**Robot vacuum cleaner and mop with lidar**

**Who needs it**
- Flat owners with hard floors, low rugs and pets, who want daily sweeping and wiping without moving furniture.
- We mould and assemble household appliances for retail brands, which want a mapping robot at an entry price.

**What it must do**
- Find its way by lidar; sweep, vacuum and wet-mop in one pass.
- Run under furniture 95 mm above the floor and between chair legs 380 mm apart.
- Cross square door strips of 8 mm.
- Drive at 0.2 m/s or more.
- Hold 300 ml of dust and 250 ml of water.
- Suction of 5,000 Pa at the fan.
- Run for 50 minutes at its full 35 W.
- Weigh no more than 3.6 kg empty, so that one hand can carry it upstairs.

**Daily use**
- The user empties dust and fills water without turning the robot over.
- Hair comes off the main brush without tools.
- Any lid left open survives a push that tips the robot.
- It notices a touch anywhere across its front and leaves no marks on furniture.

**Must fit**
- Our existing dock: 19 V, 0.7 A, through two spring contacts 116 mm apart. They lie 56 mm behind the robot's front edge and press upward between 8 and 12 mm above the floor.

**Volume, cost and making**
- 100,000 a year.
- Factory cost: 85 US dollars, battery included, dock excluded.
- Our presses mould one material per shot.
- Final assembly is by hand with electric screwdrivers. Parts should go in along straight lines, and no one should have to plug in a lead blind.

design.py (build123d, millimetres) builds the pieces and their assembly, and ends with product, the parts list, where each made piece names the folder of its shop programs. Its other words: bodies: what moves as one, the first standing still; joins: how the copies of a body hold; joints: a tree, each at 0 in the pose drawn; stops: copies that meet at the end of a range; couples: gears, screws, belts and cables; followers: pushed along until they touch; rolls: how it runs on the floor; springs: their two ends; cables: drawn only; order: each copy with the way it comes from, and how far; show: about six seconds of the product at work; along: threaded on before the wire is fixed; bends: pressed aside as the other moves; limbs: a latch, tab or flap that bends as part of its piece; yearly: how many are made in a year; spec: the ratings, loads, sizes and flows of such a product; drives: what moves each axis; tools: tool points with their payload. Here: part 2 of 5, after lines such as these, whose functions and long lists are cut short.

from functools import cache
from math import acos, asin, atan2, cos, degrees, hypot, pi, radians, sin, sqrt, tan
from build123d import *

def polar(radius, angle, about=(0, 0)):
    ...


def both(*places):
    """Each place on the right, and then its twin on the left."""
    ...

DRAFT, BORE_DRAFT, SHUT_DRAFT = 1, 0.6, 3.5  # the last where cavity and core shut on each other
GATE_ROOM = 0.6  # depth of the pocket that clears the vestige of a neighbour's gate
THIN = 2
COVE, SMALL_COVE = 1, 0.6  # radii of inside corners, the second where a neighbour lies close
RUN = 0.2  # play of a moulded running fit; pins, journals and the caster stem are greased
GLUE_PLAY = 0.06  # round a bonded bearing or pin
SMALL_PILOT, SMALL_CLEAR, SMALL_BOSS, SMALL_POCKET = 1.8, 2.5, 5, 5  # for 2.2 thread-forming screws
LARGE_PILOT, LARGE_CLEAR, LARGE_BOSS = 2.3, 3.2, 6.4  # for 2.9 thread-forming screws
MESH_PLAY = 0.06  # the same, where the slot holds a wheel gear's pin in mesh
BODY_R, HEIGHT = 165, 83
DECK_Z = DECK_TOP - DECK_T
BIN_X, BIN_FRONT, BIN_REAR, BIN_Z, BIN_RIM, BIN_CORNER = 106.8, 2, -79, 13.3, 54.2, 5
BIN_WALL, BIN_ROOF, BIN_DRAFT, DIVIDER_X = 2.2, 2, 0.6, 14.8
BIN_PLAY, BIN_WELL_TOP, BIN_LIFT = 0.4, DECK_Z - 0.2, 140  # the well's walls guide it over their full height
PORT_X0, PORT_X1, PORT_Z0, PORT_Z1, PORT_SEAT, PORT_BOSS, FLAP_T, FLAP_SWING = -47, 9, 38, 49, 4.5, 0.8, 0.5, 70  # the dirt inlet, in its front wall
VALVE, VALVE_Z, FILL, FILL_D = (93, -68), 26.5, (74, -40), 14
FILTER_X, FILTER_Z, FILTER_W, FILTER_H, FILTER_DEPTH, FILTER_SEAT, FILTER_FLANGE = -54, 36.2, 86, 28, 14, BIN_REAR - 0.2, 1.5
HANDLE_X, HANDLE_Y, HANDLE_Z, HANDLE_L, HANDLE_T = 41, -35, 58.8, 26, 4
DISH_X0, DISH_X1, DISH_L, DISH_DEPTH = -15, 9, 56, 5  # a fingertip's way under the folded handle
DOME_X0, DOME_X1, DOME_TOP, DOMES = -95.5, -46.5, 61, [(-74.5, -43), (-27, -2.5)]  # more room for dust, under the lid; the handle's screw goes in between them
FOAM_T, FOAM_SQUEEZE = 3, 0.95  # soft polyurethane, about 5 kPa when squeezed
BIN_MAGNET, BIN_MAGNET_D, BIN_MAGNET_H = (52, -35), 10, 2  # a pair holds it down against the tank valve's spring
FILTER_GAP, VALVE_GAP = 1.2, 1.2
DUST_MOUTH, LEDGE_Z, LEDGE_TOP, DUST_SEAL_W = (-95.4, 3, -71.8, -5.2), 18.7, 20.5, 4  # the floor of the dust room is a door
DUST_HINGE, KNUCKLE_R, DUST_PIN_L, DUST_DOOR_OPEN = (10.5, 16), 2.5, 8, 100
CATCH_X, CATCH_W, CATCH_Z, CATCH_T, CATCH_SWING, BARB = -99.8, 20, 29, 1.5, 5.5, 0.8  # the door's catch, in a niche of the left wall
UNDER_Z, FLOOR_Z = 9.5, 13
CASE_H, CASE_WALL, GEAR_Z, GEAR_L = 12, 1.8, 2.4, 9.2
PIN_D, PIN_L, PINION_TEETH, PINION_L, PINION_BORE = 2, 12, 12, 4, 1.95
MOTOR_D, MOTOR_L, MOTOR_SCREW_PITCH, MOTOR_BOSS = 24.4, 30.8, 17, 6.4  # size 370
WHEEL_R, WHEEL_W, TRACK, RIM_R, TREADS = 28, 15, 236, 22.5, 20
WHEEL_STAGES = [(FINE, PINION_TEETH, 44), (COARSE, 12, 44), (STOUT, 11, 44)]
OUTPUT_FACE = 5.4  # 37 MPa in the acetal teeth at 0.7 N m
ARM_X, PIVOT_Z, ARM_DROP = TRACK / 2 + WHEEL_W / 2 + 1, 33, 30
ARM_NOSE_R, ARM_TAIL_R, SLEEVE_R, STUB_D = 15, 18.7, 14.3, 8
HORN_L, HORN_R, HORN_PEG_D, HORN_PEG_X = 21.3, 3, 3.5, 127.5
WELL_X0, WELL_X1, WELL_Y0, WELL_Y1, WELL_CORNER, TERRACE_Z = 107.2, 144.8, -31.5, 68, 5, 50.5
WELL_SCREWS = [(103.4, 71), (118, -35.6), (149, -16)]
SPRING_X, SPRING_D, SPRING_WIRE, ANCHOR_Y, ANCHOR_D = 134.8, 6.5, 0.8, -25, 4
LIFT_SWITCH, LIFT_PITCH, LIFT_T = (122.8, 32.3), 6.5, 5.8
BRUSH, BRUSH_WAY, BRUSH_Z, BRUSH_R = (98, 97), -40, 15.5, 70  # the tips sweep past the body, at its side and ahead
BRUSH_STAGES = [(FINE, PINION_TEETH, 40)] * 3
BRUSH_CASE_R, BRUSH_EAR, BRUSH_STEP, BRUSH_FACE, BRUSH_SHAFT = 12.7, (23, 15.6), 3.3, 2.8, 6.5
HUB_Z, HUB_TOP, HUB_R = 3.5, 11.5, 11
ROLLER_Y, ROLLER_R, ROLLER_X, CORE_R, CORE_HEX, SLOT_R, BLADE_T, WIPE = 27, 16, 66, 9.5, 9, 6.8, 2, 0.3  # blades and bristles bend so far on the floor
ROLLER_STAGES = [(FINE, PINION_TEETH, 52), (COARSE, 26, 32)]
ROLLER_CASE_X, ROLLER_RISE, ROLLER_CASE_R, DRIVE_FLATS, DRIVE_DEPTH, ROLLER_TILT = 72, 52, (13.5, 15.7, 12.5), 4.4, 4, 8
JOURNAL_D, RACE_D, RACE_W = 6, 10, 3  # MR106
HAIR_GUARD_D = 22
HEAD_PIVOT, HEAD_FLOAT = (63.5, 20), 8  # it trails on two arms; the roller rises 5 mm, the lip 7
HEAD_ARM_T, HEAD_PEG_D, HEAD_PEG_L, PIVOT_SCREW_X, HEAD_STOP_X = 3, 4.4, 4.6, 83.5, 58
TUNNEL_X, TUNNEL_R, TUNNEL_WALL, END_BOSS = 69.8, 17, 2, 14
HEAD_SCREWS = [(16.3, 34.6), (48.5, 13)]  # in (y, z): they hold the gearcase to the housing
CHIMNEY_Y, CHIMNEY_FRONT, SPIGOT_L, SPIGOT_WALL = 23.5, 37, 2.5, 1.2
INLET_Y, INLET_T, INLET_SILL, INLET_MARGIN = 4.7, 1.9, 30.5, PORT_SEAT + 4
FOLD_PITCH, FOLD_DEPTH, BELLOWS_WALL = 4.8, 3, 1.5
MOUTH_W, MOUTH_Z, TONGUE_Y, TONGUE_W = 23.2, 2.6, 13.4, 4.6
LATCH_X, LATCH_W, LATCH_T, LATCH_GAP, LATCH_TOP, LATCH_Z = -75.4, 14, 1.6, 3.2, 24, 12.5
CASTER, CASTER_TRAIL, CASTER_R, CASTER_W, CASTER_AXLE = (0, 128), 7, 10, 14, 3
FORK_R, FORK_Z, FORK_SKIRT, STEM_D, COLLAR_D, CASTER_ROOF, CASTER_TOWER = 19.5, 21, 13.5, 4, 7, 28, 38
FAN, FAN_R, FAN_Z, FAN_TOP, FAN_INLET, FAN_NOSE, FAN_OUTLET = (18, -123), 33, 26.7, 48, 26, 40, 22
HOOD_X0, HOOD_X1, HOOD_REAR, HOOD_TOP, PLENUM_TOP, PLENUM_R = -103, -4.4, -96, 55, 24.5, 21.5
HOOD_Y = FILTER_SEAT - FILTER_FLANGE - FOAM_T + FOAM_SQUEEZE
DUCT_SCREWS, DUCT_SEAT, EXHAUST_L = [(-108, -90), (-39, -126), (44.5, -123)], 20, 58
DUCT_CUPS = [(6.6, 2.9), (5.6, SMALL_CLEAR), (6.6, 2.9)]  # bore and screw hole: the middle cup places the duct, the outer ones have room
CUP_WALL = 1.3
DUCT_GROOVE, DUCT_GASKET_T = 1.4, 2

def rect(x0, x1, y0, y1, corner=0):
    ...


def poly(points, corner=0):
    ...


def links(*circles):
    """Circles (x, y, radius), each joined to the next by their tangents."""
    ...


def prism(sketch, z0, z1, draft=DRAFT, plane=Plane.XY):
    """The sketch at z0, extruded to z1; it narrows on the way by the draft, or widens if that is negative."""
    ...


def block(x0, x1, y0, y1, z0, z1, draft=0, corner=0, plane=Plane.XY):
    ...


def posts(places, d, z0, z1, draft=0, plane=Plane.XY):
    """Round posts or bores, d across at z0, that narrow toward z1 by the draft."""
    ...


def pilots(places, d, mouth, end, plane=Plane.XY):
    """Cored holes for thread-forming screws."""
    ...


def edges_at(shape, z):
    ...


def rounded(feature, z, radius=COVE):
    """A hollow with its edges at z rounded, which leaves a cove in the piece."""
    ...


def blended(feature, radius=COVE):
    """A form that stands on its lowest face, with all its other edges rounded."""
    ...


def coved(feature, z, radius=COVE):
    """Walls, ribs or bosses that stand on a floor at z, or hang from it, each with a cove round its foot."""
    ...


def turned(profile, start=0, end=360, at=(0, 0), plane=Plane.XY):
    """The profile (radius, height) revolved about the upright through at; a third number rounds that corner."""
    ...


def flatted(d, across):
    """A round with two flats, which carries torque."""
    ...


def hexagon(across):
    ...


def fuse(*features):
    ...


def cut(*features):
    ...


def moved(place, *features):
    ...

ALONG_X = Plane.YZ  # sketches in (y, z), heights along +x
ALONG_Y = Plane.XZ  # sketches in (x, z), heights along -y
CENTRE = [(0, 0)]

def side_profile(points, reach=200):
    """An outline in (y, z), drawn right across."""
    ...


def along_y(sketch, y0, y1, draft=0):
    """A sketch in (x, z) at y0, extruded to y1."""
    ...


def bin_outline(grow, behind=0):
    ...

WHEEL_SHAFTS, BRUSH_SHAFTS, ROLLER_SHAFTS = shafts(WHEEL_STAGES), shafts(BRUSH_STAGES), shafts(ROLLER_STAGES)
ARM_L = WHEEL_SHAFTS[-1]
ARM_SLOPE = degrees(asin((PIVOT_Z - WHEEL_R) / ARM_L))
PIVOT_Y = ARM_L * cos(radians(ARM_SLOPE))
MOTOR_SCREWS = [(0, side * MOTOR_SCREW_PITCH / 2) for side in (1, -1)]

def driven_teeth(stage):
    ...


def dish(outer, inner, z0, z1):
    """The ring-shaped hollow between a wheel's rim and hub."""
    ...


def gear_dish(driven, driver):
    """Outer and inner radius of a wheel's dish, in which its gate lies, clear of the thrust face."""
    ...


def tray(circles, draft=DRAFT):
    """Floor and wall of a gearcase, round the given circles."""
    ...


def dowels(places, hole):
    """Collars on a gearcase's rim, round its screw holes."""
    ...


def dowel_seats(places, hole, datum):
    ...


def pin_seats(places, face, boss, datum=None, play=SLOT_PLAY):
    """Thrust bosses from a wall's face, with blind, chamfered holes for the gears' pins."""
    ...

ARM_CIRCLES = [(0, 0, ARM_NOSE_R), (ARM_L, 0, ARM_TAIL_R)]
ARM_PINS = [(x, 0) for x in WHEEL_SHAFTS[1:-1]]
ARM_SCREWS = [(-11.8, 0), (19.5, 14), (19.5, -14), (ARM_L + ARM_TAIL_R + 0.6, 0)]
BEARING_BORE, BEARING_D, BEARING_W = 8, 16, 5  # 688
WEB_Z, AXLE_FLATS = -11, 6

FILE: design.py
def gearcase_cover(side):
    """The pin of the second gear places it along the arm; the other pin lies in a close slot, the collars in longer ones, and they set it across."""
    horn = polar(HORN_L, -side * (90 + ARM_SLOPE))
    with BuildPart() as cover:
        fuse(prism(links(*ARM_CIRCLES), CASE_H, CASE_H + THIN, 0), posts(ARM_SCREWS[3:], 6, CASE_H, CASE_H + THIN),
             prism(links((0, 0, HORN_R), (*horn, HORN_R)), CASE_H, CASE_H + THIN, 0),
             posts([horn], HORN_PEG_D, CASE_H, HORN_PEG_X - ARM_X, BORE_DRAFT), posts(CENTRE, STUB_D, CASE_H + THIN, WELL_X1 - ARM_X, BORE_DRAFT),
             posts(CENTRE, STUB_D + 3, CASE_H + THIN, WELL_X1 - THIN - 0.3 - ARM_X, DRAFT))
        chamfer(cover.edges().group_by(Axis.Z)[-1], 0.4)
        pin_seats(ARM_PINS, CASE_H, GEAR_Z + GEAR_L + 0.15, ARM_PINS[1], MESH_PLAY)
        cut(posts(ARM_SCREWS, SMALL_CLEAR, CASE_H, CASE_H + THIN), dowel_seats(ARM_SCREWS[::3], SMALL_PILOT + 0.1, ARM_PINS[1]), posts([(ARM_L, 0)], BEARING_BORE + 0.1, CASE_H, CASE_H + THIN),
            posts(CENTRE, STUB_D - 4, WELL_X1 - ARM_X, CASE_H + THIN, DRAFT))
    return cover.part


@cache
def make_right_gearcase_cover():
    return gearcase_cover(1)


@cache
def make_left_gearcase_cover():
    return gearcase_cover(-1)


@cache
def make_wheel_output_gear():
    low, high = GEAR_Z, GEAR_Z + OUTPUT_FACE
    with BuildPart() as gear:
        fuse(prism(driven_teeth(WHEEL_STAGES[2]), low, high, 0), posts(CENTRE, BEARING_BORE - 0.05, high, CASE_H + THIN, BORE_DRAFT),
             posts(CENTRE, 10, low, 0, DRAFT), posts(CENTRE, BEARING_BORE, 0, -BEARING_W),
             prism(flatted(BEARING_BORE - 0.2, AXLE_FLATS), -BEARING_W, WEB_Z, BORE_DRAFT))
        cut(dish(12.6, 5.6, low, low + 1.5), dish(12.6, 4.6, high, high - 1.5),
            posts(CENTRE, 4.4, CASE_H + THIN, 0, DRAFT), pilots(CENTRE, LARGE_PILOT, WEB_Z, -2))
    return gear.part


@cache
def make_wheel_hub():
    """Dished toward the gearcase, whose bearing boss it covers as a labyrinth."""
    outer, inner, web = -1, -1 - WHEEL_W, WEB_Z - THIN
    middle = (outer + inner) / 2
    with BuildPart() as hub:
        fuse(turned([(0, web), (RIM_R - 2.7, web), (RIM_R - 2.6, inner), (RIM_R - 0.2, inner), (RIM_R, middle), (RIM_R - 0.2, outer), (RIM_R - 2.5, outer),
                     (RIM_R - 2.7, WEB_Z), (5.5, WEB_Z), (5.2, -BEARING_W), (0, -BEARING_W)]))
        fillet(edges_at(hub, web) + edges_at(hub, WEB_Z), COVE)
        spoke = coved(block(4.8, RIM_R - 1.5, -0.7, 0.7, WEB_Z, -BEARING_W - 1.5, DRAFT), WEB_Z, SMALL_COVE)
        fuse(*(moved(Rot(0, 0, 60 * k), spoke) for k in range(6)))
        fuse(*(moved(Rot(0, 0, 60 * k), block(RIM_R - 1, RIM_R + 1, -1.5, 1.5, middle, end, DRAFT)) for k in range(6) for end in (outer, inner)))  # keys of the tyre
        cut(prism(flatted(BEARING_BORE - 0.1, AXLE_FLATS + 0.1), -BEARING_W, WEB_Z, BORE_DRAFT), posts(CENTRE, LARGE_CLEAR, web, WEB_Z))
    return hub.part


@cache
def make_tyre():
    """Two rows of staggered blocks; it is stretched 2 percent over its rim, and keyed to it."""
    half = WHEEL_W / 2
    with BuildPart() as tyre:
        fuse(turned([(RIM_R - 0.7, -half), (WHEEL_R - 0.8, -half), (WHEEL_R, -half + 0.8), (WHEEL_R, half - 0.8), (WHEEL_R - 0.8, half), (RIM_R - 0.7, half), (RIM_R - 0.5, 0)]))
        cut(*(moved(Rot(0, 0, 60 * k), block(RIM_R - 2, RIM_R + 0.8, -1.35, 1.35, -half, half)) for k in range(6)))
        cut(*(moved(Rot(0, 0, (k + 0.25 * side) * 360 / TREADS), block(WHEEL_R - 1.4, WHEEL_R + 1, -1.4, 1.4, 0, side * half))
              for k in range(TREADS) for side in (1, -1)))
    return tyre.part


def well_saddles():
    return posts([(PIVOT_Y, PIVOT_Z)], 2 * SLEEVE_R, WELL_X0 - 3, WELL_X0 + 3, plane=ALONG_X) + posts([(PIVOT_Y, PIVOT_Z)], STUB_D + 0.2, WELL_X1 - 3, WELL_X1 + 3, plane=ALONG_X)


def well_edge(x, y):
    """The spot within the well's wall that lies nearest to a screw."""
    return min(max(x, WELL_X0 + 2), WELL_X1 - 2), min(max(y, WELL_Y0 + 2), WELL_Y1 - 2)


def well_outline(inset):
    return rect(WELL_X0 + inset, WELL_X1 - inset, WELL_Y0 + inset, WELL_Y1 - inset, WELL_CORNER - inset)


HUMP = 2.4  # the arch over the tyre stands so far out from it
SPRING_Z = PIVOT_Z + HORN_L
LIFT_PEGS = [(LIFT_SWITCH[0] + side * LIFT_PITCH / 2, LIFT_SWITCH[1]) for side in (1, -1)]


@cache
def make_right_wheel_housing():
    roof = TERRACE_Z - CASE_WALL
    horn_y, horn_z = PIVOT_Y - HORN_L * sin(radians(ARM_DROP)), PIVOT_Z + HORN_L * cos(radians(ARM_DROP))
    horn_stop = horn_y - sqrt(HORN_R ** 2 - (horn_z - TERRACE_Z) ** 2)
    hump = lambda grow, inset: (posts([(0, WHEEL_R)], 2 * (WHEEL_R + grow), WELL_X0 - 1, ARM_X + 4, plane=ALONG_X)[0]
                                & block(WELL_X0 + inset, ARM_X + 3.4 - inset, -25, 25, PIVOT_Z, HEIGHT, DRAFT)[0]).solids()
    with BuildPart() as housing:
        fuse(prism(well_outline(0), PIVOT_Z, TERRACE_Z), hump(HUMP, 0))
        fillet(edges_at(housing, TERRACE_Z).filter_by(Edge.is_interior), COVE)
        fuse(block(WELL_X0, WELL_X0 + 2.4, WELL_Y0, BIN_FRONT + 4, PIVOT_Z, BIN_WELL_TOP, DRAFT))  # side wall of the container's well
        for x, y in WELL_SCREWS:
            toward = min(max(x, WELL_X0 + 3), WELL_X1 - 3), min(max(y, WELL_Y0 + 3), WELL_Y1 - 3)
            fuse(prism(links((x, y, 3.4), (*toward, 3.4)), PIVOT_Z, PIVOT_Z + THIN, 0))
        cut(rounded(prism(well_outline(THIN), PIVOT_Z, roof), roof), blended(hump(1, THIN), SMALL_COVE), well_saddles(), posts(WELL_SCREWS, LARGE_CLEAR, PIVOT_Z, PIVOT_Z + THIN))
        # Slots of the horn, whose end is the lower stop, of its peg, and of the spring
        cut(block(SPRING_X - 4, ARM_X + CASE_H + THIN + 0.6, horn_stop, PIVOT_Y + HORN_R + 1, roof - 1, TERRACE_Z),
            block(HORN_PEG_X - 0.5, SPRING_X, horn_y - HORN_PEG_D / 2 - 0.3, PIVOT_Y + HORN_R + 1, roof - 1, TERRACE_Z),
            block(SPRING_X - 4, SPRING_X + 3.6, 8, horn_stop + 1, roof - 1, TERRACE_Z))
        # Upper stop, spring anchor, pegs of the lift switch
        fuse(block(ARM_X + 8, WELL_X1 - 1.5, -0.8, 0.8, WHEEL_R + ARM_TAIL_R, roof + 0.5),
             posts([(SPRING_X, ANCHOR_Y)], ANCHOR_D + 0.1, TERRACE_Z, DECK_Z - 0.3, BORE_DRAFT), posts(LIFT_PEGS, 2.05, TERRACE_Z, TERRACE_Z + 5.5, BORE_DRAFT))
    return housing.part


@cache
def make_left_wheel_housing():
    with BuildPart() as housing:
        add(make_right_wheel_housing())
        mirror(about=Plane.YZ, mode=Mode.REPLACE)
    return housing.part


SPRING_ENDS = (ANCHOR_Y + ANCHOR_D / 2, PIVOT_Y - HORN_PEG_D / 2)
SPRING_L = round(SPRING_ENDS[1] - SPRING_ENDS[0], 1)


@cache
def make_wheel_spring():
    with BuildPart() as spring:
        with BuildSketch():
            Circle(SPRING_D / 2)
            Circle(SPRING_D / 2 - SPRING_WIRE, mode=Mode.SUBTRACT)
        extrude(amount=SPRING_L)
    return spring.part


# ---------------------------------------------------------------- Side brush

BRUSH_L = BRUSH_SHAFTS[-1]
BRUSH_CIRCLES = [(0, 0, BRUSH_CASE_R), (BRUSH_L, 0, BRUSH_CASE_R)]
BRUSH_EARS, BRUSH_LOCK = [(BRUSH_EAR[0], side * BRUSH_EAR[1]) for side in (1, -1)], (-BRUSH_CASE_R - 2, 0)  # to the chassis; cover to case
BRUSH_GEAR_TOPS = (CASE_H - 0.3, CASE_H - 0.3 - BRUSH_STEP)
BRUSH_SOCKET_Z, FELT_T, BRUSH_FLATS = 6.6, 1, 4.6


def brush_ears(z0, z1):
    return [solid for x, y in BRUSH_EARS for solid in prism(links((x, y, 3.2), (x, 0.75 * y, 4)), z0, z1, 0)]


@cache
def make_brush_gearcase():
    out = [(BRUSH_L, 0)]
    with BuildPart() as case:
        fuse(brush_ears(CASE_H - THIN, CASE_H), prism(links((*BRUSH_LOCK, 2.3), (1 - BRUSH_CASE_R, 0, 2.4)), CASE_H, THIN))
        tray(BRUSH_CIRCLES)
        for x, top in zip(BRUSH_SHAFTS[1:], BRUSH_GEAR_TOPS):
            pin_seats([(x, 0)], THIN, top - BRUSH_FACE - BRUSH_STEP - 0.1)
        fuse(coved(posts(out, BRUSH_SHAFT + 3.6, 0, HUB_TOP + FELT_T - BRUSH_Z, DRAFT), 0))
        cut(posts(out, BRUSH_SHAFT + RUN, 0, THIN), posts(out, BRUSH_SHAFT + RUN, 0, -4, -DRAFT), posts(BRUSH_EARS, SMALL_CLEAR, CASE_H - THIN, CASE_H),
            pilots([BRUSH_LOCK], SMALL_PILOT, CASE_H, 3.5))
        dowels(BRUSH_EARS, SMALL_CLEAR)
    return case.part


@cache
def make_brush_gearcase_cover():
    """The pin of the second gear places it; the other pin and the collars lie in slots."""
    top, datum = CASE_H + THIN, (BRUSH_SHAFTS[2], 0)
    with BuildPart() as cover:
        fuse(prism(links(*BRUSH_CIRCLES), CASE_H, top, 0), brush_ears(CASE_H, top), prism(links((*BRUSH_LOCK, 2.8), (1 - BRUSH_CASE_R, 0, 3)), CASE_H, top, 0))
        for x, gear_top in zip(BRUSH_SHAFTS[1:], BRUSH_GEAR_TOPS):
            pin_seats([(x, 0)], CASE_H, gear_top + 0.1, datum)
        cut(posts(CENTRE, MOTOR_BOSS + 0.1, CASE_H, top), posts(MOTOR_SCREWS, 2.3, CASE_H, top), posts([*BRUSH_EARS, BRUSH_LOCK], SMALL_CLEAR, CASE_H, top),
            dowel_seats(BRUSH_EARS, SMALL_CLEAR, datum), posts([(BRUSH_L, 0)], 2.95 + RUN, CASE_H, top))
        gate = sum(gear_dish(*BRUSH_STAGES[:2])) / 2
        cut(moved(Pos(BRUSH_SHAFTS[1], 0), dish(gate + 1.2, gate - 1.2, CASE_H, CASE_H + GATE_ROOM)))  # clears the first gear's gate
    return cover.part


@cache
def make_brush_output_gear():
    low, tip, shoulder = THIN + 0.2, BRUSH_SOCKET_Z - BRUSH_Z, HUB_TOP - BRUSH_Z
    with BuildPart() as gear:
        fuse(prism(driven_teeth(BRUSH_STAGES[2]), low, low + 3, 0), posts(CENTRE, 4.2, low + 3, CASE_H - 0.15, DRAFT), posts(CENTRE, 2.95, CASE_H - 0.15, CASE_H + THIN),
             posts(CENTRE, BRUSH_SHAFT, low, shoulder, BORE_DRAFT), prism(flatted(BRUSH_SHAFT - 0.3, BRUSH_FLATS), shoulder, tip, BORE_DRAFT))
        cut(pilots(CENTRE, SMALL_PILOT, tip, low))
    return gear.part


TUFT_W, TUFT_H, TUFT_ROOT, TUFT_ANGLES = 3, 2.2, 4.5, (0, 180)


def tuft_root(reach):
    """A tuft's fused foot, with a head that keeps it in the hub."""
    return block(TUFT_ROOT, reach, -TUFT_W / 2, TUFT_W / 2, HUB_Z, HUB_Z + TUFT_H)[0].fuse(*block(TUFT_ROOT, TUFT_ROOT + 1.8, -2.7, 2.7, HUB_Z, HUB_Z + TUFT_H))


@cache
def make_brush_hub():
    plate = HUB_Z + 3.5
    with BuildPart() as hub:
        fuse(turned([(0, HUB_Z), (HUB_R, HUB_Z), (HUB_R - 0.1, plate - 0.5), (HUB_R - 0.6, plate), (5, plate), (4.8, HUB_TOP), (0, HUB_TOP)]))
        cut(prism(flatted(BRUSH_SHAFT - 0.2, BRUSH_FLATS + 0.1), HUB_TOP, BRUSH_SOCKET_Z, BORE_DRAFT),
            posts(CENTRE, SMALL_CLEAR, HUB_Z, plate), posts(CENTRE, 4.6, HUB_Z, HUB_Z + 1.5))
        cut([Rot(0, 0, angle) * tuft_root(HUB_R + 1) for angle in TUFT_ANGLES])
    return hub.part


def washer(outer, inner, thickness):
    with BuildPart() as ring:
        with BuildSketch():
            Circle(outer / 2)
            Circle(inner / 2, mode=Mode.SUBTRACT)
        extrude(amount=thickness)
    return ring.part


@cache
def make_felt_washer():
    return washer(13, BRUSH_SHAFT, FELT_T)


# ---------------------------------------------------------------- Cleaning head

ROLLER_AXIS = (ROLLER_Y, ROLLER_R)
ROLLER_MOTOR = polar(ROLLER_SHAFTS[-1], ROLLER_RISE, ROLLER_AXIS)
on_train = lambda along, across=0: polar(across, ROLLER_RISE + 270, polar(along, ROLLER_RISE + 180, ROLLER_MOTOR))
ROLLER_CIRCLES = [(*on_train(along), radius) for along, radius in zip(ROLLER_SHAFTS, ROLLER_CASE_R)]
ROLLER_SCREWS = [on_train(-9.8), on_train(26, 13.6), on_train(26, -13.6)]
ROLLER_MOTOR_SCREWS = [on_train(*place) for place in MOTOR_SCREWS]
HEAD_X, TUNNEL_OUT = ROLLER_CASE_X + HEAD_ARM_T, TUNNEL_R + TUNNEL_WALL
TONGUES = [ROLLER_Y + way * TONGUE_Y for way in (1, -1)]
INNER_RACE_Z, COVER_BOSS_Z = TUNNEL_X - ROLLER_CASE_X + 1, CASE_H + RACE_W + 1.6  # from the gearcase's floor
LATCH_OUT = LATCH_X - 2 * LATCH_T - LATCH_GAP
LATCH_BAR = (LATCH_OUT - 0.4, LATCH_OUT - 2.9)
BLOCK_X, BLOCK_T = ROLLER_X + THIN + 0.6, RACE_W + 1


@cache
def make_roller_gearcase():
    """Sketched in (y, z). Its floor is the head's right end, with a trailing arm and two windows for the guard's tongues."""
    out, front, rear = [ROLLER_AXIS], ROLLER_Y + TUNNEL_OUT, ROLLER_Y - TUNNEL_OUT + 0.6
    with BuildPart() as case:
        with BuildSketch():
            add(poly([(rear, 5.4), (front - 3, 5.4), (front + 1, UNDER_Z), (front + 1, 22), (rear + 8, 22), (rear, 14)], 1))
            add(links((*HEAD_SCREWS[1], 3.2), (front, 19, 4), (*HEAD_PIVOT, 3.5)))
            add(links((*HEAD_SCREWS[0], 3.2), (*on_train(24), 6)))
        extrude(amount=HEAD_ARM_T)
        fuse(posts(ROLLER_SCREWS[1:], 4.6, CASE_H, 0, -DRAFT), posts([HEAD_PIVOT], HEAD_PEG_D, HEAD_ARM_T, HEAD_ARM_T + HEAD_PEG_L, BORE_DRAFT))
        tray(ROLLER_CIRCLES, -DRAFT)
        fuse(posts(ROLLER_SCREWS, 4.4, CASE_H, THIN, -BORE_DRAFT), posts(out, END_BOSS - 0.1, 0, TUNNEL_X - ROLLER_CASE_X, DRAFT))
        pin_seats([on_train(ROLLER_SHAFTS[1])], THIN, GEAR_Z - 0.15)
        cut(posts([ROLLER_MOTOR], MOTOR_BOSS + 0.1, 0, THIN), posts(ROLLER_MOTOR_SCREWS, 3.3, 0, THIN), pilots(ROLLER_SCREWS, SMALL_PILOT, CASE_H, 3.5),
            posts(out, RACE_D + GLUE_PLAY, INNER_RACE_Z, THIN), posts(out, RACE_D + 0.8, THIN, THIN - 0.5, 45), posts(out, JOURNAL_D + 2.6, -4, 0),
            posts(HEAD_SCREWS, SMALL_CLEAR, 0, HEAD_ARM_T),
            *(block(y - TONGUE_W / 2 - 0.3, y + TONGUE_W / 2 + 0.3, UNDER_Z - THIN - 0.05, UNDER_Z + 0.3, 0, HEAD_ARM_T) for y in TONGUES))
        dowels(ROLLER_SCREWS[:2], SMALL_PILOT + 0.1)
    return case.part


@cache
def make_roller_gearcase_cover():
    """The gear's pin places it, and the collars lie in slots. The stub on its bearing boss lies on the chassis when the head is down."""
    top, out, pin = CASE_H + THIN, [ROLLER_AXIS], on_train(ROLLER_SHAFTS[1])
    with BuildPart() as cover:
        fuse(prism(links(*ROLLER_CIRCLES), CASE_H, top, 0), posts(ROLLER_SCREWS[1:], 6, CASE_H, top), posts(out, END_BOSS, top, COVER_BOSS_Z),
             posts([(ROLLER_Y, FLOOR_Z + 2)], 4, COVER_BOSS_Z, COVER_BOSS_Z + 3))
        pin_seats([pin], CASE_H, GEAR_Z + GEAR_L + 0.15)
        cut(posts(ROLLER_SCREWS, SMALL_CLEAR, CASE_H, top), dowel_seats(ROLLER_SCREWS[:2], SMALL_PILOT + 0.1, pin), posts(out, RACE_D + GLUE_PLAY, CASE_H, CASE_H + RACE_W),
            posts(out, RACE_D + 0.8, CASE_H, CASE_H + 0.5, 45), posts(out, JOURNAL_D + 2.6, CASE_H + RACE_W, CASE_H + RACE_W + 0.4))
    return cover.part


@cache
def make_roller_drive_gear():
    """It runs between two ball bearings; its driver is tapered, so that the roller can be tilted off it."""
    high, seat, mouth = CASE_H - 0.3, INNER_RACE_Z + RACE_W, ROLLER_X + THIN - ROLLER_CASE_X
    with BuildPart() as gear:
        fuse(prism(driven_teeth(ROLLER_STAGES[1]), high - 4, high, 0), posts(CENTRE, JOURNAL_D + 1.2, high, CASE_H), posts(CENTRE, JOURNAL_D + 0.03, CASE_H, CASE_H + RACE_W),
             posts(CENTRE, JOURNAL_D + 1.4, high - 4, seat, DRAFT), posts(CENTRE, JOURNAL_D + 0.03, seat, INNER_RACE_Z), posts(CENTRE, JOURNAL_D - 0.1, INNER_RACE_Z, mouth + 0.3),
             prism(flatted(JOURNAL_D - 0.2, DRIVE_FLATS), mouth + 0.3, mouth - DRIVE_DEPTH, 6))
        for end in (0, -1):
            chamfer(gear.edges().group_by(Axis.Z)[end], 0.4)
        cut(dish(7.2, 4.2, high, high - 1.6), posts(CENTRE, 3, CASE_H + RACE_W, INNER_RACE_Z, DRAFT))
    return gear.part


def arch(radius, foot=UNDER_Z):
    """Round over the roller's axis and open downward, in (y, z)."""
    with BuildSketch() as outline:
        add(links((*ROLLER_AXIS, radius), (ROLLER_Y, foot - 30, radius + 1)))
        add(rect(-100, 100, -100, foot), mode=Mode.SUBTRACT)
    return outline.sketch


def drive_notch():
    return prism(arch(END_BOSS / 2), TUNNEL_X - 1, ROLLER_CASE_X, 0, ALONG_X)


def port_outline(grow):
    """The dirt's way from the head into the container, in (x, z)."""
    return rect(PORT_X0 - grow, PORT_X1 + grow, PORT_Z0 - grow, PORT_Z1 + grow, 2.5 + grow)


def across(sketch, x0, x1):
    """An outline in (y, z), drawn from x0 to x1 with draft on its ends."""
    return (prism(sketch, -100, 100, 0, ALONG_X)[0] & block(x0, x1, -50, 100, UNDER_Z, HEIGHT, DRAFT)[0]).solids()


def chimney(inset):
    rear, fore, top = CHIMNEY_Y + 0.7 * inset, CHIMNEY_FRONT - inset, PORT_Z1 + TUNNEL_WALL - inset
    profile = poly([(rear - 0.2 * inset, 27), (fore + 0.1, 27), (fore - 0.2, 40 - 0.3 * inset), (fore - 7.5 + 0.4 * inset, top), (rear, top)])
    form = across(profile, PORT_X0 - TUNNEL_WALL - 0.7 + inset, PORT_X1 + TUNNEL_WALL + 0.7 - inset)
    return blended(form) if inset else form

@cache
def make_roller_housing():
    """A tunnel with a chimney that opens to the rear. Its left end has the other trailing arm, the bearing block's pocket and the bar for the guard's latch."""
    (pivot_y, pivot_z), front = HEAD_PIVOT, ROLLER_Y + TUNNEL_OUT
    with BuildPart() as housing:
        fuse(across(arch(TUNNEL_OUT), -ROLLER_CASE_X - 0.4, 100), chimney(0), across(arch(END_BOSS / 2 + TUNNEL_WALL), -HEAD_X, -TUNNEL_X))
        fillet(housing.edges().filter_by(Edge.is_interior), SMALL_COVE)
        fuse(along_y(port_outline(SPIGOT_WALL), CHIMNEY_Y, CHIMNEY_Y - SPIGOT_L))
        # Bosses for the gearcase's screws
        (y0, z0), (y1, z1) = HEAD_SCREWS
        fuse(across(links((y0, z0, 2.5), (y0, z0 - 10, 2.7)), ROLLER_CASE_X - 9.5, 100),
             across(links((y1, z1, 2.5), (y1, 0, 2.8)), ROLLER_CASE_X - 9.5, 100), across(rect(front - 1, y1, 0, z1 + 1), ROLLER_CASE_X - 9, 100))
        cut(block(ROLLER_CASE_X, 110, -50, 100, 0, HEIGHT))
        # Trailing arm and its peg
        arm = poly([(ROLLER_Y + 8, UNDER_Z), (front - 0.2, UNDER_Z), (front - 0.2, pivot_z - 3.5), (pivot_y + 3.2, pivot_z - 3.5), (pivot_y + 3, pivot_z + 2),
                    (pivot_y + 1.5, pivot_z + 3.5), (ROLLER_Y + 8.3, pivot_z + 3.5)])
        fuse(across(arm, -HEAD_X - 0.1, -ROLLER_CASE_X + 0.3), posts([HEAD_PIVOT], HEAD_PEG_D, -HEAD_X + 0.5, -HEAD_X - HEAD_PEG_L, BORE_DRAFT, ALONG_X))
        # Latch bar between two cheeks, whose tips lie on the chassis when the head is down
        for way in (1, -1):
            near, far = ROLLER_Y + way * (LATCH_W / 2 + 0.4), ROLLER_Y + way * (LATCH_W / 2 + 2.6)
            fuse(block(LATCH_BAR[1] - 0.1, -HEAD_X + 1, near, far, UNDER_Z, FLOOR_Z + 4, BORE_DRAFT), block(LATCH_BAR[1] - 3.8, LATCH_BAR[1] + 1, near + way * 0.1, far - way * 0.1, FLOOR_Z, FLOOR_Z + 3))
        fuse(block(*LATCH_BAR, ROLLER_Y - LATCH_W / 2 - 1, ROLLER_Y + LATCH_W / 2 + 1, UNDER_Z, LATCH_Z))
        cut(blended(across(arch(TUNNEL_R), -TUNNEL_X, TUNNEL_X)), chimney(TUNNEL_WALL), drive_notch(), across(arch(END_BOSS / 2), -BLOCK_X - BLOCK_T - 0.4, 0),
            along_y(port_outline(-0.05), CHIMNEY_Y - SPIGOT_L, CHIMNEY_Y + 2.4, BORE_DRAFT), pilots(HEAD_SCREWS, SMALL_PILOT, ROLLER_CASE_X, ROLLER_CASE_X - 7.5, ALONG_X))
    return housing.part


CAP_REACH = PIVOT_SCREW_X - HEAD_X - 0.4


def pivot_bore():
    return posts(CENTRE, HEAD_PEG_D + RUN, -CAP_REACH - 1, HEAD_PEG_L - CAP_REACH, plane=ALONG_X)


@cache
def make_pivot_cap():
    """The upper half of a pivot of the head, whose peg keeps it from turning; its screw is at the origin."""
    with BuildPart() as cap:
        fuse(block(-CAP_REACH, 3.2, -3.8, 3.8, 0, 4, DRAFT, 1))
        cut(pivot_bore(), posts(CENTRE, SMALL_CLEAR, 4, 0, BORE_DRAFT))
    return cap.part


BELLOWS_Y = INLET_Y + INLET_T


def bellows_sections(wall):
    start, cuff = BELLOWS_Y + SPIGOT_L, SPIGOT_WALL - 0.1
    stations = [(BELLOWS_Y, cuff), *((start + k * FOLD_PITCH / 2, cuff + FOLD_DEPTH * (k % 2)) for k in range(5)), (CHIMNEY_Y, cuff)]
    return [ALONG_Y.offset(-y) * port_outline(grow + wall) for y, grow in stations]


@cache
def make_bellows():
    """Its cuffs are bonded to the two spigots; two folds give the 7 mm that the chimney moves."""
    with BuildPart() as bellows:
        loft(bellows_sections(BELLOWS_WALL), ruled=True)
        loft(bellows_sections(0), ruled=True, mode=Mode.SUBTRACT)
    return bellows.part


PORT_X, HOOK_W, HOOK_Y, HOOK_DEPTH = (PORT_X0 + PORT_X1) / 2, 20, (2.3, 3.3), 2.5


@cache
def make_inlet_frame():
    """It shuts the notch in the well's front wall: hooked over the sill, and backed by a rib of the shell."""
    hook = (PORT_X - HOOK_W / 2, PORT_X + HOOK_W / 2)
    with BuildPart() as frame:
        fuse(along_y(rect(PORT_X0 - INLET_MARGIN, PORT_X1 + INLET_MARGIN, INLET_SILL - 2, BIN_WELL_TOP, 1), INLET_Y, BELLOWS_Y), along_y(port_outline(SPIGOT_WALL), BELLOWS_Y, BELLOWS_Y + SPIGOT_L))
        cut(along_y(rect(hook[0] - 0.5, hook[1] + 0.5, 0, INLET_SILL), 0, 10), along_y(port_outline(0), INLET_Y, BELLOWS_Y + SPIGOT_L, BORE_DRAFT))
        fuse(along_y(rect(*hook, INLET_SILL, INLET_SILL + 1.3), INLET_Y, HOOK_Y[0]), along_y(rect(*hook, INLET_SILL - HOOK_DEPTH, INLET_SILL), *HOOK_Y))
    return frame.part


def latch_width():
    """The latch seen from the side: drafted both ways from the guard's rim, and bevelled at its tab."""
    half = LATCH_W / 2
    edge = [(half - 4, MOUTH_Z), (half - 0.05, MOUTH_Z + 4), (half, UNDER_Z), (half - (LATCH_TOP + 1 - UNDER_Z) * tan(radians(SHUT_DRAFT)), LATCH_TOP + 1)]
    return side_profile([(ROLLER_Y + y, z) for y, z in edge] + [(ROLLER_Y - y, z) for y, z in edge[::-1]])


def guard_notch():
    """It passes the roller's cap as the tongues are drawn out."""
    return posts([ROLLER_AXIS], HAIR_GUARD_D + 1, TUNNEL_X - 1, ROLLER_CASE_X, plane=ALONG_X)


@cache
def make_roller_guard():
    """Two tongues go into the gearcase, and a looped latch with a finger tab snaps over the housing's bar. Its front rides up edges at 45 degrees."""
    y0, y1, x1 = ROLLER_Y - TUNNEL_OUT - 0.2, ROLLER_Y + TUNNEL_OUT + 0.2, ROLLER_CASE_X - 0.4

    def pan(wall, front, floor):
        depth = UNDER_Z - floor
        profile = side_profile([(y0 + wall, UNDER_Z), (y0 + wall + depth * tan(radians(20)), floor), (y1 - front - depth, floor), (y1 - front, UNDER_Z)])
        return (profile & block(-ROLLER_CASE_X - 0.4 + wall, x1 - wall, -20, 80, UNDER_Z, 0, 4)[0]).solids()

    inner, outer, half = LATCH_X - LATCH_T, LATCH_OUT + LATCH_T, LATCH_W / 2
    loop = poly([(LATCH_X, UNDER_Z - 1), (LATCH_X - 0.15, LATCH_TOP - 1.2), (LATCH_X - 1.3, LATCH_TOP), (LATCH_OUT + 1.3, LATCH_TOP), (LATCH_OUT + 0.15, LATCH_TOP - 1.2),
                 (LATCH_OUT + 0.05, LATCH_Z + 3), (LATCH_BAR[0] - BARB, LATCH_Z + 0.6), (LATCH_BAR[0] - BARB, LATCH_Z), (LATCH_OUT, LATCH_Z), (LATCH_OUT + 0.1, MOUTH_Z),
                 (outer - 0.15, MOUTH_Z), (outer + 0.1, LATCH_TOP - LATCH_T - 0.6), (outer + 0.7, LATCH_TOP - LATCH_T), (inner - 0.75, LATCH_TOP - LATCH_T),
                 (inner - 0.15, LATCH_TOP - LATCH_T - 0.6), (inner, UNDER_Z), (inner + 0.3, UNDER_Z - 1)])
    with BuildPart() as guard:
        fuse(pan(0, 0, MOUTH_Z))
        cut(pan(2, 2.4, MOUTH_Z + 1.6), block(-ROLLER_X - 1, ROLLER_X + 1, ROLLER_Y - MOUTH_W / 2, ROLLER_Y + MOUTH_W / 2, MOUTH_Z, MOUTH_Z + 2, corner=2))
        fuse(block(inner, -TUNNEL_X - 1.5, ROLLER_Y - half - 2, ROLLER_Y + half + 2, UNDER_Z, UNDER_Z - 2.6),  # carries the bearing block and the latch
             *(block(x1 - 1, HEAD_X - 0.3, y - TONGUE_W / 2, y + TONGUE_W / 2, UNDER_Z - THIN, UNDER_Z) for y in TONGUES), (along_y(loop, 0, 60)[0] & latch_width()).solids())
        chamfer([e for e in guard.edges().group_by(Axis.X)[-1] if abs(e.tangent_at().Y) > 0.5], 0.5)
        cut(guard_notch())
    return guard.part


LIP_W, LIP_T = 4, 2


@cache
def make_mouth_lip():
    with BuildPart() as lip:
        extrude(rect(-ROLLER_X, ROLLER_X, -LIP_W / 2, LIP_W / 2, 1), amount=LIP_T)
    return lip.part


def core_outline():
    """Sixteen-sided, with four slots for blades and bristles."""
    lip = sqrt(CORE_R ** 2 - (BLADE_T / 2) ** 2)
    quarter = [(lip, -BLADE_T / 2), (SLOT_R, -BLADE_T / 2), (SLOT_R, BLADE_T / 2), (lip, BLADE_T / 2), *(polar(CORE_R, angle) for angle in (25, 45, 65))]
    return [polar(hypot(x, y), degrees(atan2(y, x)) + 90 * k) for k in range(4) for x, y in quarter]


@cache
def make_roller_core():
    with BuildPart() as core:
        with BuildSketch():
            add(poly(core_outline()))
            add(hexagon(CORE_HEX), mode=Mode.SUBTRACT)
        extrude(amount=ROLLER_X, both=True)
    return core.part


@cache
def make_roller_blade():
    with BuildPart() as blade:
        extrude(rect(-ROLLER_X, ROLLER_X, SLOT_R, ROLLER_R + WIPE), amount=BLADE_T)
    return blade.part


def roller_cap():
    fuse(posts(CENTRE, HAIR_GUARD_D, 0, THIN), prism(hexagon(CORE_HEX + 0.06), 0, -8, BORE_DRAFT))
    chamfer(edges().group_by(Axis.Z)[0], 0.4)


@cache
def make_roller_drive_cap():
    with BuildPart() as cap:
        roller_cap()
        cut(prism(flatted(JOURNAL_D + 0.2, DRIVE_FLATS + 0.4), THIN, -6, BORE_DRAFT))
    return cap.part


@cache
def make_roller_idle_cap():
    with BuildPart() as cap:
        roller_cap()
        fuse(posts(CENTRE, JOURNAL_D + 1.2, THIN, BLOCK_X - ROLLER_X), posts(CENTRE, JOURNAL_D + 0.03, THIN, BLOCK_X - ROLLER_X + RACE_W))
        chamfer(cap.edges().group_by(Axis.Z)[-1], 0.4)
        cut(posts(CENTRE, 5, -8, -0.5, DRAFT), posts(CENTRE, 2.8, -0.5, RACE_W + 1, DRAFT))
    return cap.part


@cache
def make_bearing_block():
    """In (y, z): it holds the idle bearing and comes out with the roller; the guard keeps it up in the housing's pocket."""
    with BuildPart() as bearing:
        fuse(prism(arch(END_BOSS / 2 - 0.1), BLOCK_T, 0, BORE_DRAFT))
        cut(posts([ROLLER_AXIS], RACE_D - 0.06, BLOCK_T, BLOCK_T - RACE_W), posts([ROLLER_AXIS], RACE_D + 0.6, BLOCK_T, BLOCK_T - 0.4, 45), posts([ROLLER_AXIS], JOURNAL_D + 2.6, 0, BLOCK_T))
    return bearing.part


# ---------------------------------------------------------------- Caster

CASTER_HUB = (-CASTER_TRAIL, CASTER_R)
EAR_X, EAR_T = CASTER_W / 2 + 0.3, 2.4


@cache
def make_caster_fork():
    with BuildPart() as fork:
        fuse(turned([(0, FORK_Z), (FORK_R - 2.1, FORK_Z), (FORK_R - 1.9, FORK_SKIRT), (FORK_R, FORK_SKIRT), (FORK_R - 0.2, FORK_Z + 1), (FORK_R - 1.2, FORK_Z + THIN),
                     (4.2, FORK_Z + THIN), (4.1, CASTER_ROOF - 1), (0, CASTER_ROOF - 1)]))
        fillet((edges_at(fork, FORK_Z) + edges_at(fork, FORK_Z + THIN)).filter_by(Edge.is_interior), COVE)
        for side in (1, -1):
            cheek = prism(links((*CASTER_HUB, 3.8), (-3, FORK_Z + 4, 10)), -20, 20, 0, ALONG_X)[0]
            fuse(coved((cheek & block(side * EAR_X, side * (EAR_X + EAR_T), -30, 30, FORK_Z + 0.5, 0, BORE_DRAFT)[0]).solids(), FORK_Z))
        cut(posts([CASTER_HUB], CASTER_AXLE - 0.06, -12, 12, plane=ALONG_X), posts(CENTRE, STEM_D - 0.06, FORK_Z, CASTER_ROOF))
    return fork.part


@cache
def make_caster_roller():
    half = CASTER_W / 2
    with BuildPart() as roller:
        with BuildSketch(Plane.XZ):
            with BuildLine():
                ThreePointArc((CASTER_R - 1.2, -half), (CASTER_R, 0), (CASTER_R - 1.2, half))
                Polyline((CASTER_R - 1.2, half), (CASTER_AXLE / 2 + RUN, half), (CASTER_AXLE / 2 + RUN / 2, 0), (CASTER_AXLE / 2 + RUN, -half), (CASTER_R - 1.2, -half))
            make_face()
        revolve(axis=Axis.Z)
        cut(dish(CASTER_R - 2.6, 3.4, half, 1), dish(CASTER_R - 2.6, 3.4, -half, -1))
    return roller.part


STEM_GROOVE, STEM_TOP = (3.2, CASTER_TOWER + 0.1, CASTER_TOWER + 0.75), CASTER_TOWER + 2.5  # for a DIN 6799 clip


def stem_profile(grooved=True):
    r, collar, (groove, low, high) = STEM_D / 2, COLLAR_D / 2, STEM_GROOVE
    neck = [(r, low), (groove / 2, low), (groove / 2, high), (r, high)] if grooved else []
    return [(0, FORK_Z + 0.2), (r - 0.4, FORK_Z + 0.2), (r, FORK_Z + 0.6), (r, CASTER_ROOF - 1), (collar, CASTER_ROOF - 1), (collar, CASTER_ROOF), (r, CASTER_ROOF),
            *neck, (r, STEM_TOP - 0.4), (r - 0.4, STEM_TOP), (0, STEM_TOP)]


@cache
def make_caster_stem():
    with BuildPart() as stem:
        fuse(turned(stem_profile()))
    return stem.part


# ---------------------------------------------------------------- Container

BIN_TOP, BIN_MIDDLE, CATCH_OUT = BIN_RIM + BIN_ROOF, (BIN_FRONT + BIN_REAR) / 2, -BIN_X + BIN_WALL + 0.6
NAIL_WAY = (FILTER_X + FILTER_W / 2 + 3.4, FILTER_X + FILTER_W / 2 + 18, BIN_REAR + 4)  # a fingertip's way behind the filter's tab
CATCH_WAY = CATCH_W / 2 - 1.7  # half the width of the catch's way up to the niche
DUST_PIN_Y = (BIN_REAR + 0.6, BIN_FRONT - 0.6 - DUST_PIN_L)


def door_rebate():
    gap = BIN_WALL + 0.3
    return rounded(block(-BIN_X + gap, DIVIDER_X - 1.3, BIN_REAR + gap, BIN_FRONT - gap, BIN_Z, LEDGE_Z, BIN_DRAFT, 1), LEDGE_Z, SMALL_COVE)


def bin_rooms(inset=0):
    """Outlines of the dust room and of the water tank."""
    gap = BIN_WALL + inset
    with BuildSketch() as dust:
        add(rect(-BIN_X + gap, DIVIDER_X - 1 - inset, BIN_REAR + gap, BIN_FRONT - gap, BIN_CORNER - gap))
        add(rect(-200, CATCH_X + gap, BIN_MIDDLE - CATCH_W / 2 - gap, BIN_MIDDLE + CATCH_W / 2 + gap), mode=Mode.SUBTRACT)
        add(rect(NAIL_WAY[0] - gap, NAIL_WAY[1] + gap, -200, NAIL_WAY[2] + gap), mode=Mode.SUBTRACT)
        for corner in [*((-BIN_X, BIN_MIDDLE + way * CATCH_W / 2) for way in (1, -1)), *((x, BIN_REAR) for x in NAIL_WAY[:2])]:
            fillet(dust.vertices().sort_by_distance(corner)[0], 1.5 - inset)
    return [dust.sketch, rect(DIVIDER_X + 1 + inset, BIN_X - gap, BIN_REAR + gap, BIN_FRONT - gap, BIN_CORNER - gap)]


def dust_room():
    return rounded(prism(bin_rooms()[0], BIN_RIM, LEDGE_TOP, BIN_DRAFT), LEDGE_TOP)


def catch_niche():
    sides = block(-BIN_X - 5, 0, BIN_MIDDLE - CATCH_W / 2, BIN_MIDDLE + CATCH_W / 2, BIN_RIM, CATCH_Z, SHUT_DRAFT)[0]
    return (sides & block(-200, CATCH_X, BIN_REAR, BIN_FRONT, BIN_RIM, BIN_Z, BIN_DRAFT)[0]).solids()


def catch_ramp():
    """Under the bar that the catch hooks over; it turns the catch aside as the door is pushed shut."""
    foot = BIN_Z + 1.7
    profile = poly([(-BIN_X - 1, 0), (-BIN_X - 1, foot), (-BIN_X + 0.8, foot), (CATCH_OUT, LEDGE_Z), (CATCH_OUT, 0)])
    return (along_y(profile, BIN_REAR, BIN_FRONT)[0] & block(-200, 0, BIN_MIDDLE - CATCH_WAY + 0.3, BIN_MIDDLE + CATCH_WAY - 0.3, BIN_Z, LEDGE_Z, DRAFT)[0]).solids()


def filter_outline(grow, corner=2):
    return rect(-FILTER_W / 2 - grow, FILTER_W / 2 + grow, -FILTER_H / 2 - grow, FILTER_H / 2 + grow, corner)


FILTER_PLANE = Plane((FILTER_X, FILTER_SEAT, FILTER_Z), x_dir=(1, 0, 0), z_dir=(0, -1, 0))


@cache
def make_container():
    floor, step = BIN_Z + BIN_WALL, (VALVE[0] - 10, VALVE[1] + 10)
    with BuildPart() as tub:
        fuse(block(-BIN_X, BIN_X, BIN_REAR, BIN_FRONT, BIN_RIM, BIN_Z, BIN_DRAFT, BIN_CORNER))
        chamfer(tub.edges().group_by(Axis.Z)[0], 1)
        # Seats of the filter and of the inlet's gasket; the second has a ramp that squeezes the foam as the container goes home
        seat_z = PORT_Z0 - PORT_SEAT - 0.3
        ramp = side_profile([(0, seat_z - 3), (BIN_FRONT + PORT_BOSS + 0.5, seat_z + 0.7), (BIN_FRONT + PORT_BOSS + 0.5, HEIGHT), (0, HEIGHT)])
        fuse(block(FILTER_X - FILTER_W / 2 - 2.6, FILTER_X + FILTER_W / 2 + 2.6, FILTER_SEAT, BIN_REAR + 1, BIN_RIM, LEDGE_Z, 0),
             (ramp & block(PORT_X0 - PORT_SEAT - 0.6, PORT_X1 + PORT_SEAT + 0.6, 0, BIN_FRONT + PORT_BOSS, BIN_RIM, BIN_Z, BIN_DRAFT)[0]).solids())
        with BuildPart(mode=Mode.SUBTRACT) as water:
            fuse(prism(bin_rooms()[1], BIN_RIM, floor, BIN_DRAFT))
            cut(block(step[0] - BIN_WALL, BIN_X + 9, BIN_REAR - 9, step[1] + BIN_WALL, BIN_Z, VALVE_Z + BIN_WALL, DRAFT, 5), posts([BIN_MAGNET], BIN_MAGNET_D + 4, floor, floor + 1.5, DRAFT))
            beside_step = [e for e in water.edges(Select.NEW) if not e.is_interior]
            fillet(edges_at(water, floor) + beside_step, COVE)
        # Dust room, the ledge that the door seals on, and the rebate that the door lies in
        cut(dust_room(), block(*DUST_MOUTH, LEDGE_Z, LEDGE_TOP + COVE, corner=3), door_rebate())
        cut(catch_niche(), catch_ramp(), block(CATCH_OUT - 0.25, CATCH_X, BIN_MIDDLE - CATCH_WAY, BIN_MIDDLE + CATCH_WAY, LEDGE_Z - SMALL_COVE, CATCH_Z, BIN_DRAFT),
            *(posts([DUST_HINGE], PIN_D + RUN, -y + 2, -y - DUST_PIN_L - 2, plane=ALONG_Y) for y in DUST_PIN_Y))
        cut(rounded(block(step[0], BIN_X + 7, BIN_REAR - 7, step[1], BIN_Z, VALVE_Z, DRAFT, 3), VALVE_Z), posts([VALVE], 8, VALVE_Z, VALVE_Z + BIN_WALL + 1),
            along_y(port_outline(0), BIN_FRONT + PORT_BOSS, BIN_FRONT - BIN_WALL - 0.5, BORE_DRAFT),
            prism(filter_outline(FILTER_GAP, 2 + FILTER_GAP), 0, -3.2, BORE_DRAFT, FILTER_PLANE), posts([BIN_MAGNET], BIN_MAGNET_D + 0.1, BIN_Z, BIN_Z + BIN_MAGNET_H),
            along_y(rect(*NAIL_WAY[:2], LEDGE_TOP + 0.5, BIN_RIM + 1), FILTER_SEAT, NAIL_WAY[2], DRAFT))
    return tub.part


DUST_DOOR_Z, DUST_SEAL_Z = DUST_HINGE[1] - KNUCKLE_R, LEDGE_Z - FOAM_T + 0.9


def dust_seal_outline(grow):
    x0, x1, y0, y1 = DUST_MOUTH
    return rect(x0 - grow, x1 + grow, y0 - grow, y1 + grow, 3 if grow < 1 else 4)


def catch_width():
    return block(-200, 0, BIN_MIDDLE - 6.5, BIN_MIDDLE + 6.5, DUST_HINGE[1] - 1, BIN_RIM, SHUT_DRAFT)[0]


@cache
def make_dust_door():
    """It drops open on two pins when its catch is pressed, with about 6 N."""
    (hinge_x, top), y0, y1 = DUST_HINGE, BIN_REAR + BIN_WALL + 0.6, BIN_FRONT - BIN_WALL - 0.6
    back, barb = CATCH_OUT + CATCH_T, CATCH_OUT - 0.15 - BARB
    catch = poly([(CATCH_OUT + 0.15, top), (CATCH_OUT + 0.15, top - 1), (back + 0.25, top - 1), (back - 0.1, CATCH_Z + 7), (CATCH_OUT + 0.25, CATCH_Z + 7), (CATCH_OUT + 0.1, CATCH_Z + 3),
                  (barb, CATCH_Z + 0.6), (barb, CATCH_Z), (CATCH_OUT, CATCH_Z)])
    with BuildPart() as door:
        fuse(block(CATCH_OUT + 0.15, hinge_x, y0, y1, DUST_DOOR_Z, top, corner=1), prism(dust_seal_outline(DUST_SEAL_W), top, DUST_SEAL_Z, 0),
             *(posts([DUST_HINGE], 2 * KNUCKLE_R, -end, -end - way * DUST_PIN_L, plane=ALONG_Y) for end, way in ((y0, 1), (y1, -1))))
        fuse((along_y(catch, BIN_REAR, BIN_FRONT)[0] & catch_width()).solids())
        cut(prism(dust_seal_outline(0), DUST_SEAL_Z, DUST_DOOR_Z + THIN, 0), *(posts([DUST_HINGE], PIN_D + GLUE_PLAY, -y, -y - DUST_PIN_L, plane=ALONG_Y) for y in DUST_PIN_Y))
    return door.part


HANDLE_LUG = (HANDLE_X + HANDLE_T / 2 + 0.3, HANDLE_X + HANDLE_T / 2 + 5.5)


@cache
def make_container_top():
    with BuildPart() as top:
        extrude(Pos(0, 0, BIN_RIM) * bin_outline(0), amount=BIN_ROOF)
        for outer, inner in zip(bin_rooms(0.15), bin_rooms(1.35)):  # tongues that place the weld
            with BuildSketch(Plane.XY.offset(BIN_RIM)):
                add(outer)
                add(inner, mode=Mode.SUBTRACT)
            extrude(amount=-1.5)
        for side in (1, -1):
            lug = prism(links((HANDLE_Y, HANDLE_Z, 2.6), (HANDLE_Y, BIN_RIM - 3, 5)), -60, 60, 0, ALONG_X)[0]
            fuse((lug & block(side * HANDLE_LUG[0], side * HANDLE_LUG[1], -60, 0, BIN_TOP, HEIGHT, DRAFT)[0]).solids())
        fuse(posts(both(*((26, HANDLE_Y + way * HANDLE_L) for way in (1, -1))), 4, BIN_TOP, HANDLE_Z - HANDLE_T / 2))  # rests of the handle
        dish_y = (HANDLE_Y - DISH_L / 2, HANDLE_Y + DISH_L / 2)
        fuse(block(DISH_X0 - 1.7, DISH_X1 + 1.7, dish_y[0] - 1.7, dish_y[1] + 1.7, BIN_RIM, BIN_RIM - DISH_DEPTH, 15, 7.7))
        fuse(*(block(DOME_X0 - BIN_ROOF, DOME_X1 + BIN_ROOF, y0 - BIN_ROOF, y1 + BIN_ROOF, BIN_TOP, DOME_TOP, DRAFT, 5) for y0, y1 in DOMES))
        cut(*(block(DOME_X0, DOME_X1, y0, y1, BIN_RIM, DOME_TOP - BIN_ROOF, DRAFT, 3) for y0, y1 in DOMES))
        cut(block(DISH_X0, DISH_X1, *dish_y, BIN_TOP, BIN_TOP - DISH_DEPTH, 15, 6),
            posts([(HANDLE_Y, HANDLE_Z)], SMALL_PILOT, -60, 60, plane=ALONG_X), posts([FILL], FILL_D, BIN_RIM, BIN_TOP))
    return top.part


@cache
def make_handle():
    half = HANDLE_T / 2
    with BuildPart() as handle:
        with BuildSketch():
            add(rect(-HANDLE_X - half, HANDLE_X + half, -20, HANDLE_L + 3, 8))
            add(rect(-HANDLE_X + half, HANDLE_X - half, -30, HANDLE_L - 3, 4), mode=Mode.SUBTRACT)
            add(rect(-60, 60, -40, 0), mode=Mode.SUBTRACT)
        extrude(amount=half, both=True)
        for side in (1, -1):
            fuse(posts(CENTRE, 5.2, side * (HANDLE_X - half), side * (HANDLE_X + half), plane=ALONG_X))
        cut(posts(CENTRE, SMALL_CLEAR, -60, 60, plane=ALONG_X))
    return handle.part


@cache
def make_fill_plug():
    with BuildPart() as plug:
        fuse(prism(links((0, 0, 10), (16, 0, 4)), 0, THIN, 0), turned([(0, 0), (FILL_D / 2 + 0.3, 0), (FILL_D / 2 + 0.3, -3.2), (FILL_D / 2 - 0.6, -4.5), (0, -4.5)]))
        cut(posts(CENTRE, FILL_D - 4, -4.5, 0, 3), posts(CENTRE, 1, 0, THIN))  # the pinhole lets air in as the pump draws
    return plug.part


FRAME_WALL = 1.5


@cache
def make_filter_frame():
    """Pushed into the container's rear wall, and pulled out by its tab for washing."""
    bars = [(k - 1.5) * (FILTER_W - 4) / 4 for k in range(4)]
    with BuildPart() as frame:
        fuse(prism(filter_outline(2.6, 3), 0, FILTER_FLANGE, 0))
        chamfer(frame.edges().group_by(Axis.Z)[-1], 0.8)  # it slides down over the hood's gasket
        fuse(prism(filter_outline(0), 0, -FILTER_DEPTH, BORE_DRAFT), block(FILTER_W / 2, FILTER_W / 2 + 7.6, -8, 8, 0, FILTER_FLANGE, corner=1.5))
        cut(prism(filter_outline(-FRAME_WALL, 1), FILTER_FLANGE, FRAME_WALL - FILTER_DEPTH, BORE_DRAFT),
            *(block(x - 9, x + 9, -FILTER_H / 2 + 3.5, FILTER_H / 2 - 3.5, -FILTER_DEPTH, 0, corner=1.5) for x in bars))
    return frame.part


@cache
def make_filter_seal():
    """A sleeve on the frame; its ridge is squeezed by a seventh in the container's window."""
    with BuildPart() as seal:
        fuse(*(prism(filter_outline(FILTER_GAP + 0.2, 2.2 + FILTER_GAP), -1.4, end, 27) for end in (0, -2.8)))
        cut(prism(filter_outline(-0.1), 0, -2.8, 0))
    return seal.part


def pad(outline, hole, thickness):
    """A die-cut pad, with or without a window."""
    with BuildPart() as sheet:
        with BuildSketch():
            add(outline)
            if hole:
                add(hole, mode=Mode.SUBTRACT)
        extrude(amount=thickness)
    return sheet.part


@cache
def make_prefilter():
    return pad(filter_outline(-FRAME_WALL - 0.1, 1), None, FOAM_T)


@cache
def make_inlet_gasket():
    return pad(port_outline(PORT_SEAT), port_outline(0), FOAM_T)


@cache
def make_inlet_flap():
    """Bonded along its top; about 100 Pa swing it in, and it falls shut when the fan stops."""
    return pad(rect(PORT_X0 - 1.5, PORT_X1 + 1.5, PORT_Z0 - 1.7, PORT_Z1 + 3.4, 1), None, FLAP_T)


@cache
def make_dust_door_gasket():
    return pad(dust_seal_outline(DUST_SEAL_W), dust_seal_outline(0), FOAM_T)


@cache
def make_filter_gasket():
    return pad(filter_outline(3, 3), filter_outline(-2), FOAM_T)


# ---------------------------------------------------------------- Fan ducts


PASSAGE = (-66, -85)


def hood_window():
    return prism(filter_outline(-2), FILTER_SEAT - HOOD_Y - 1, FILTER_SEAT - HOOD_Y + 4, 0, FILTER_PLANE)


@cache
def make_fan_duct():
    """A hood behind the filter, and a flat passage under the fan's inlet; the chassis is its floor."""
    def duct(inset):
        hood = block(HOOD_X0 + inset, HOOD_X1 - inset, HOOD_REAR + inset, HOOD_Y + 10, FLOOR_Z, HOOD_TOP - inset, DRAFT, 4 - inset)[0]
        front = block(-200, 200, HOOD_Y - inset * 0.8, 0, FLOOR_Z, HEIGHT, -BORE_DRAFT if inset else 0)[0]
        passage = prism(links((*PASSAGE, PLENUM_R - inset), (*FAN, PLENUM_R - inset)), FLOOR_Z, PLENUM_TOP - inset)[0]
        if inset:
            return rounded(hood.cut(front).solids(), HOOD_TOP - inset) + rounded([passage], PLENUM_TOP - inset)[0].cut(front).solids()
        form = hood.fuse(passage).cut(front).solid()
        return [form.fillet(COVE, edges_at(form, PLENUM_TOP).filter_by(Edge.is_interior))]

    with BuildPart() as hood:
        fuse(duct(0), *(posts([place], bore + 2 * CUP_WALL, FLOOR_Z, DUCT_SEAT + THIN, DRAFT) for place, (bore, _) in zip(DUCT_SCREWS, DUCT_CUPS)))  # cups that sit on towers of the chassis
        fuse(*(prism(links((*place, 1), (*polar(7, way, place), 1)), FLOOR_Z, DUCT_SEAT + 1) for place, way in zip(DUCT_SCREWS, (0, 66, 180))))
        cut(duct(THIN), hood_window(), posts([FAN], FAN_INLET, PLENUM_TOP - 3, PLENUM_TOP))
        for place, (bore, hole) in zip(DUCT_SCREWS, DUCT_CUPS):
            cut(posts([place], bore, FLOOR_Z, DUCT_SEAT, 2 * DRAFT), posts([place], hole, DUCT_SEAT, DUCT_SEAT + THIN))
    return hood.part


def duct_rim(outer, inner):
    """A band along the foot of the duct's wall, between two insets."""
    def outline(inset):
        with BuildSketch() as foot:
            add(rect(HOOD_X0 + inset, HOOD_X1 - inset, HOOD_REAR + inset, HOOD_Y + 10, max(4 - inset, 1)))
            add(links((*PASSAGE, PLENUM_R - inset), (*FAN, PLENUM_R - inset)))
            add(rect(-200, 200, HOOD_Y - inset, 0), mode=Mode.SUBTRACT)
        return foot.sketch

    return outline(outer) - outline(inner)


@cache
def make_duct_gasket():
    return pad(duct_rim(0.2, 4.2), None, DUCT_GASKET_T)


@cache
def make_fan_gasket():
    return washer(FAN_INLET + 14, FAN_INLET + 1, FOAM_T + 0.2)


def outlet_outline(grow, corner=1):
    """The fan's outlet in (y, z), about the fan's axis."""
    return rect(FAN_R - FAN_OUTLET - grow, FAN_R + grow, FAN_Z - grow, FAN_TOP + grow, corner)


EXHAUST_LAP = 5
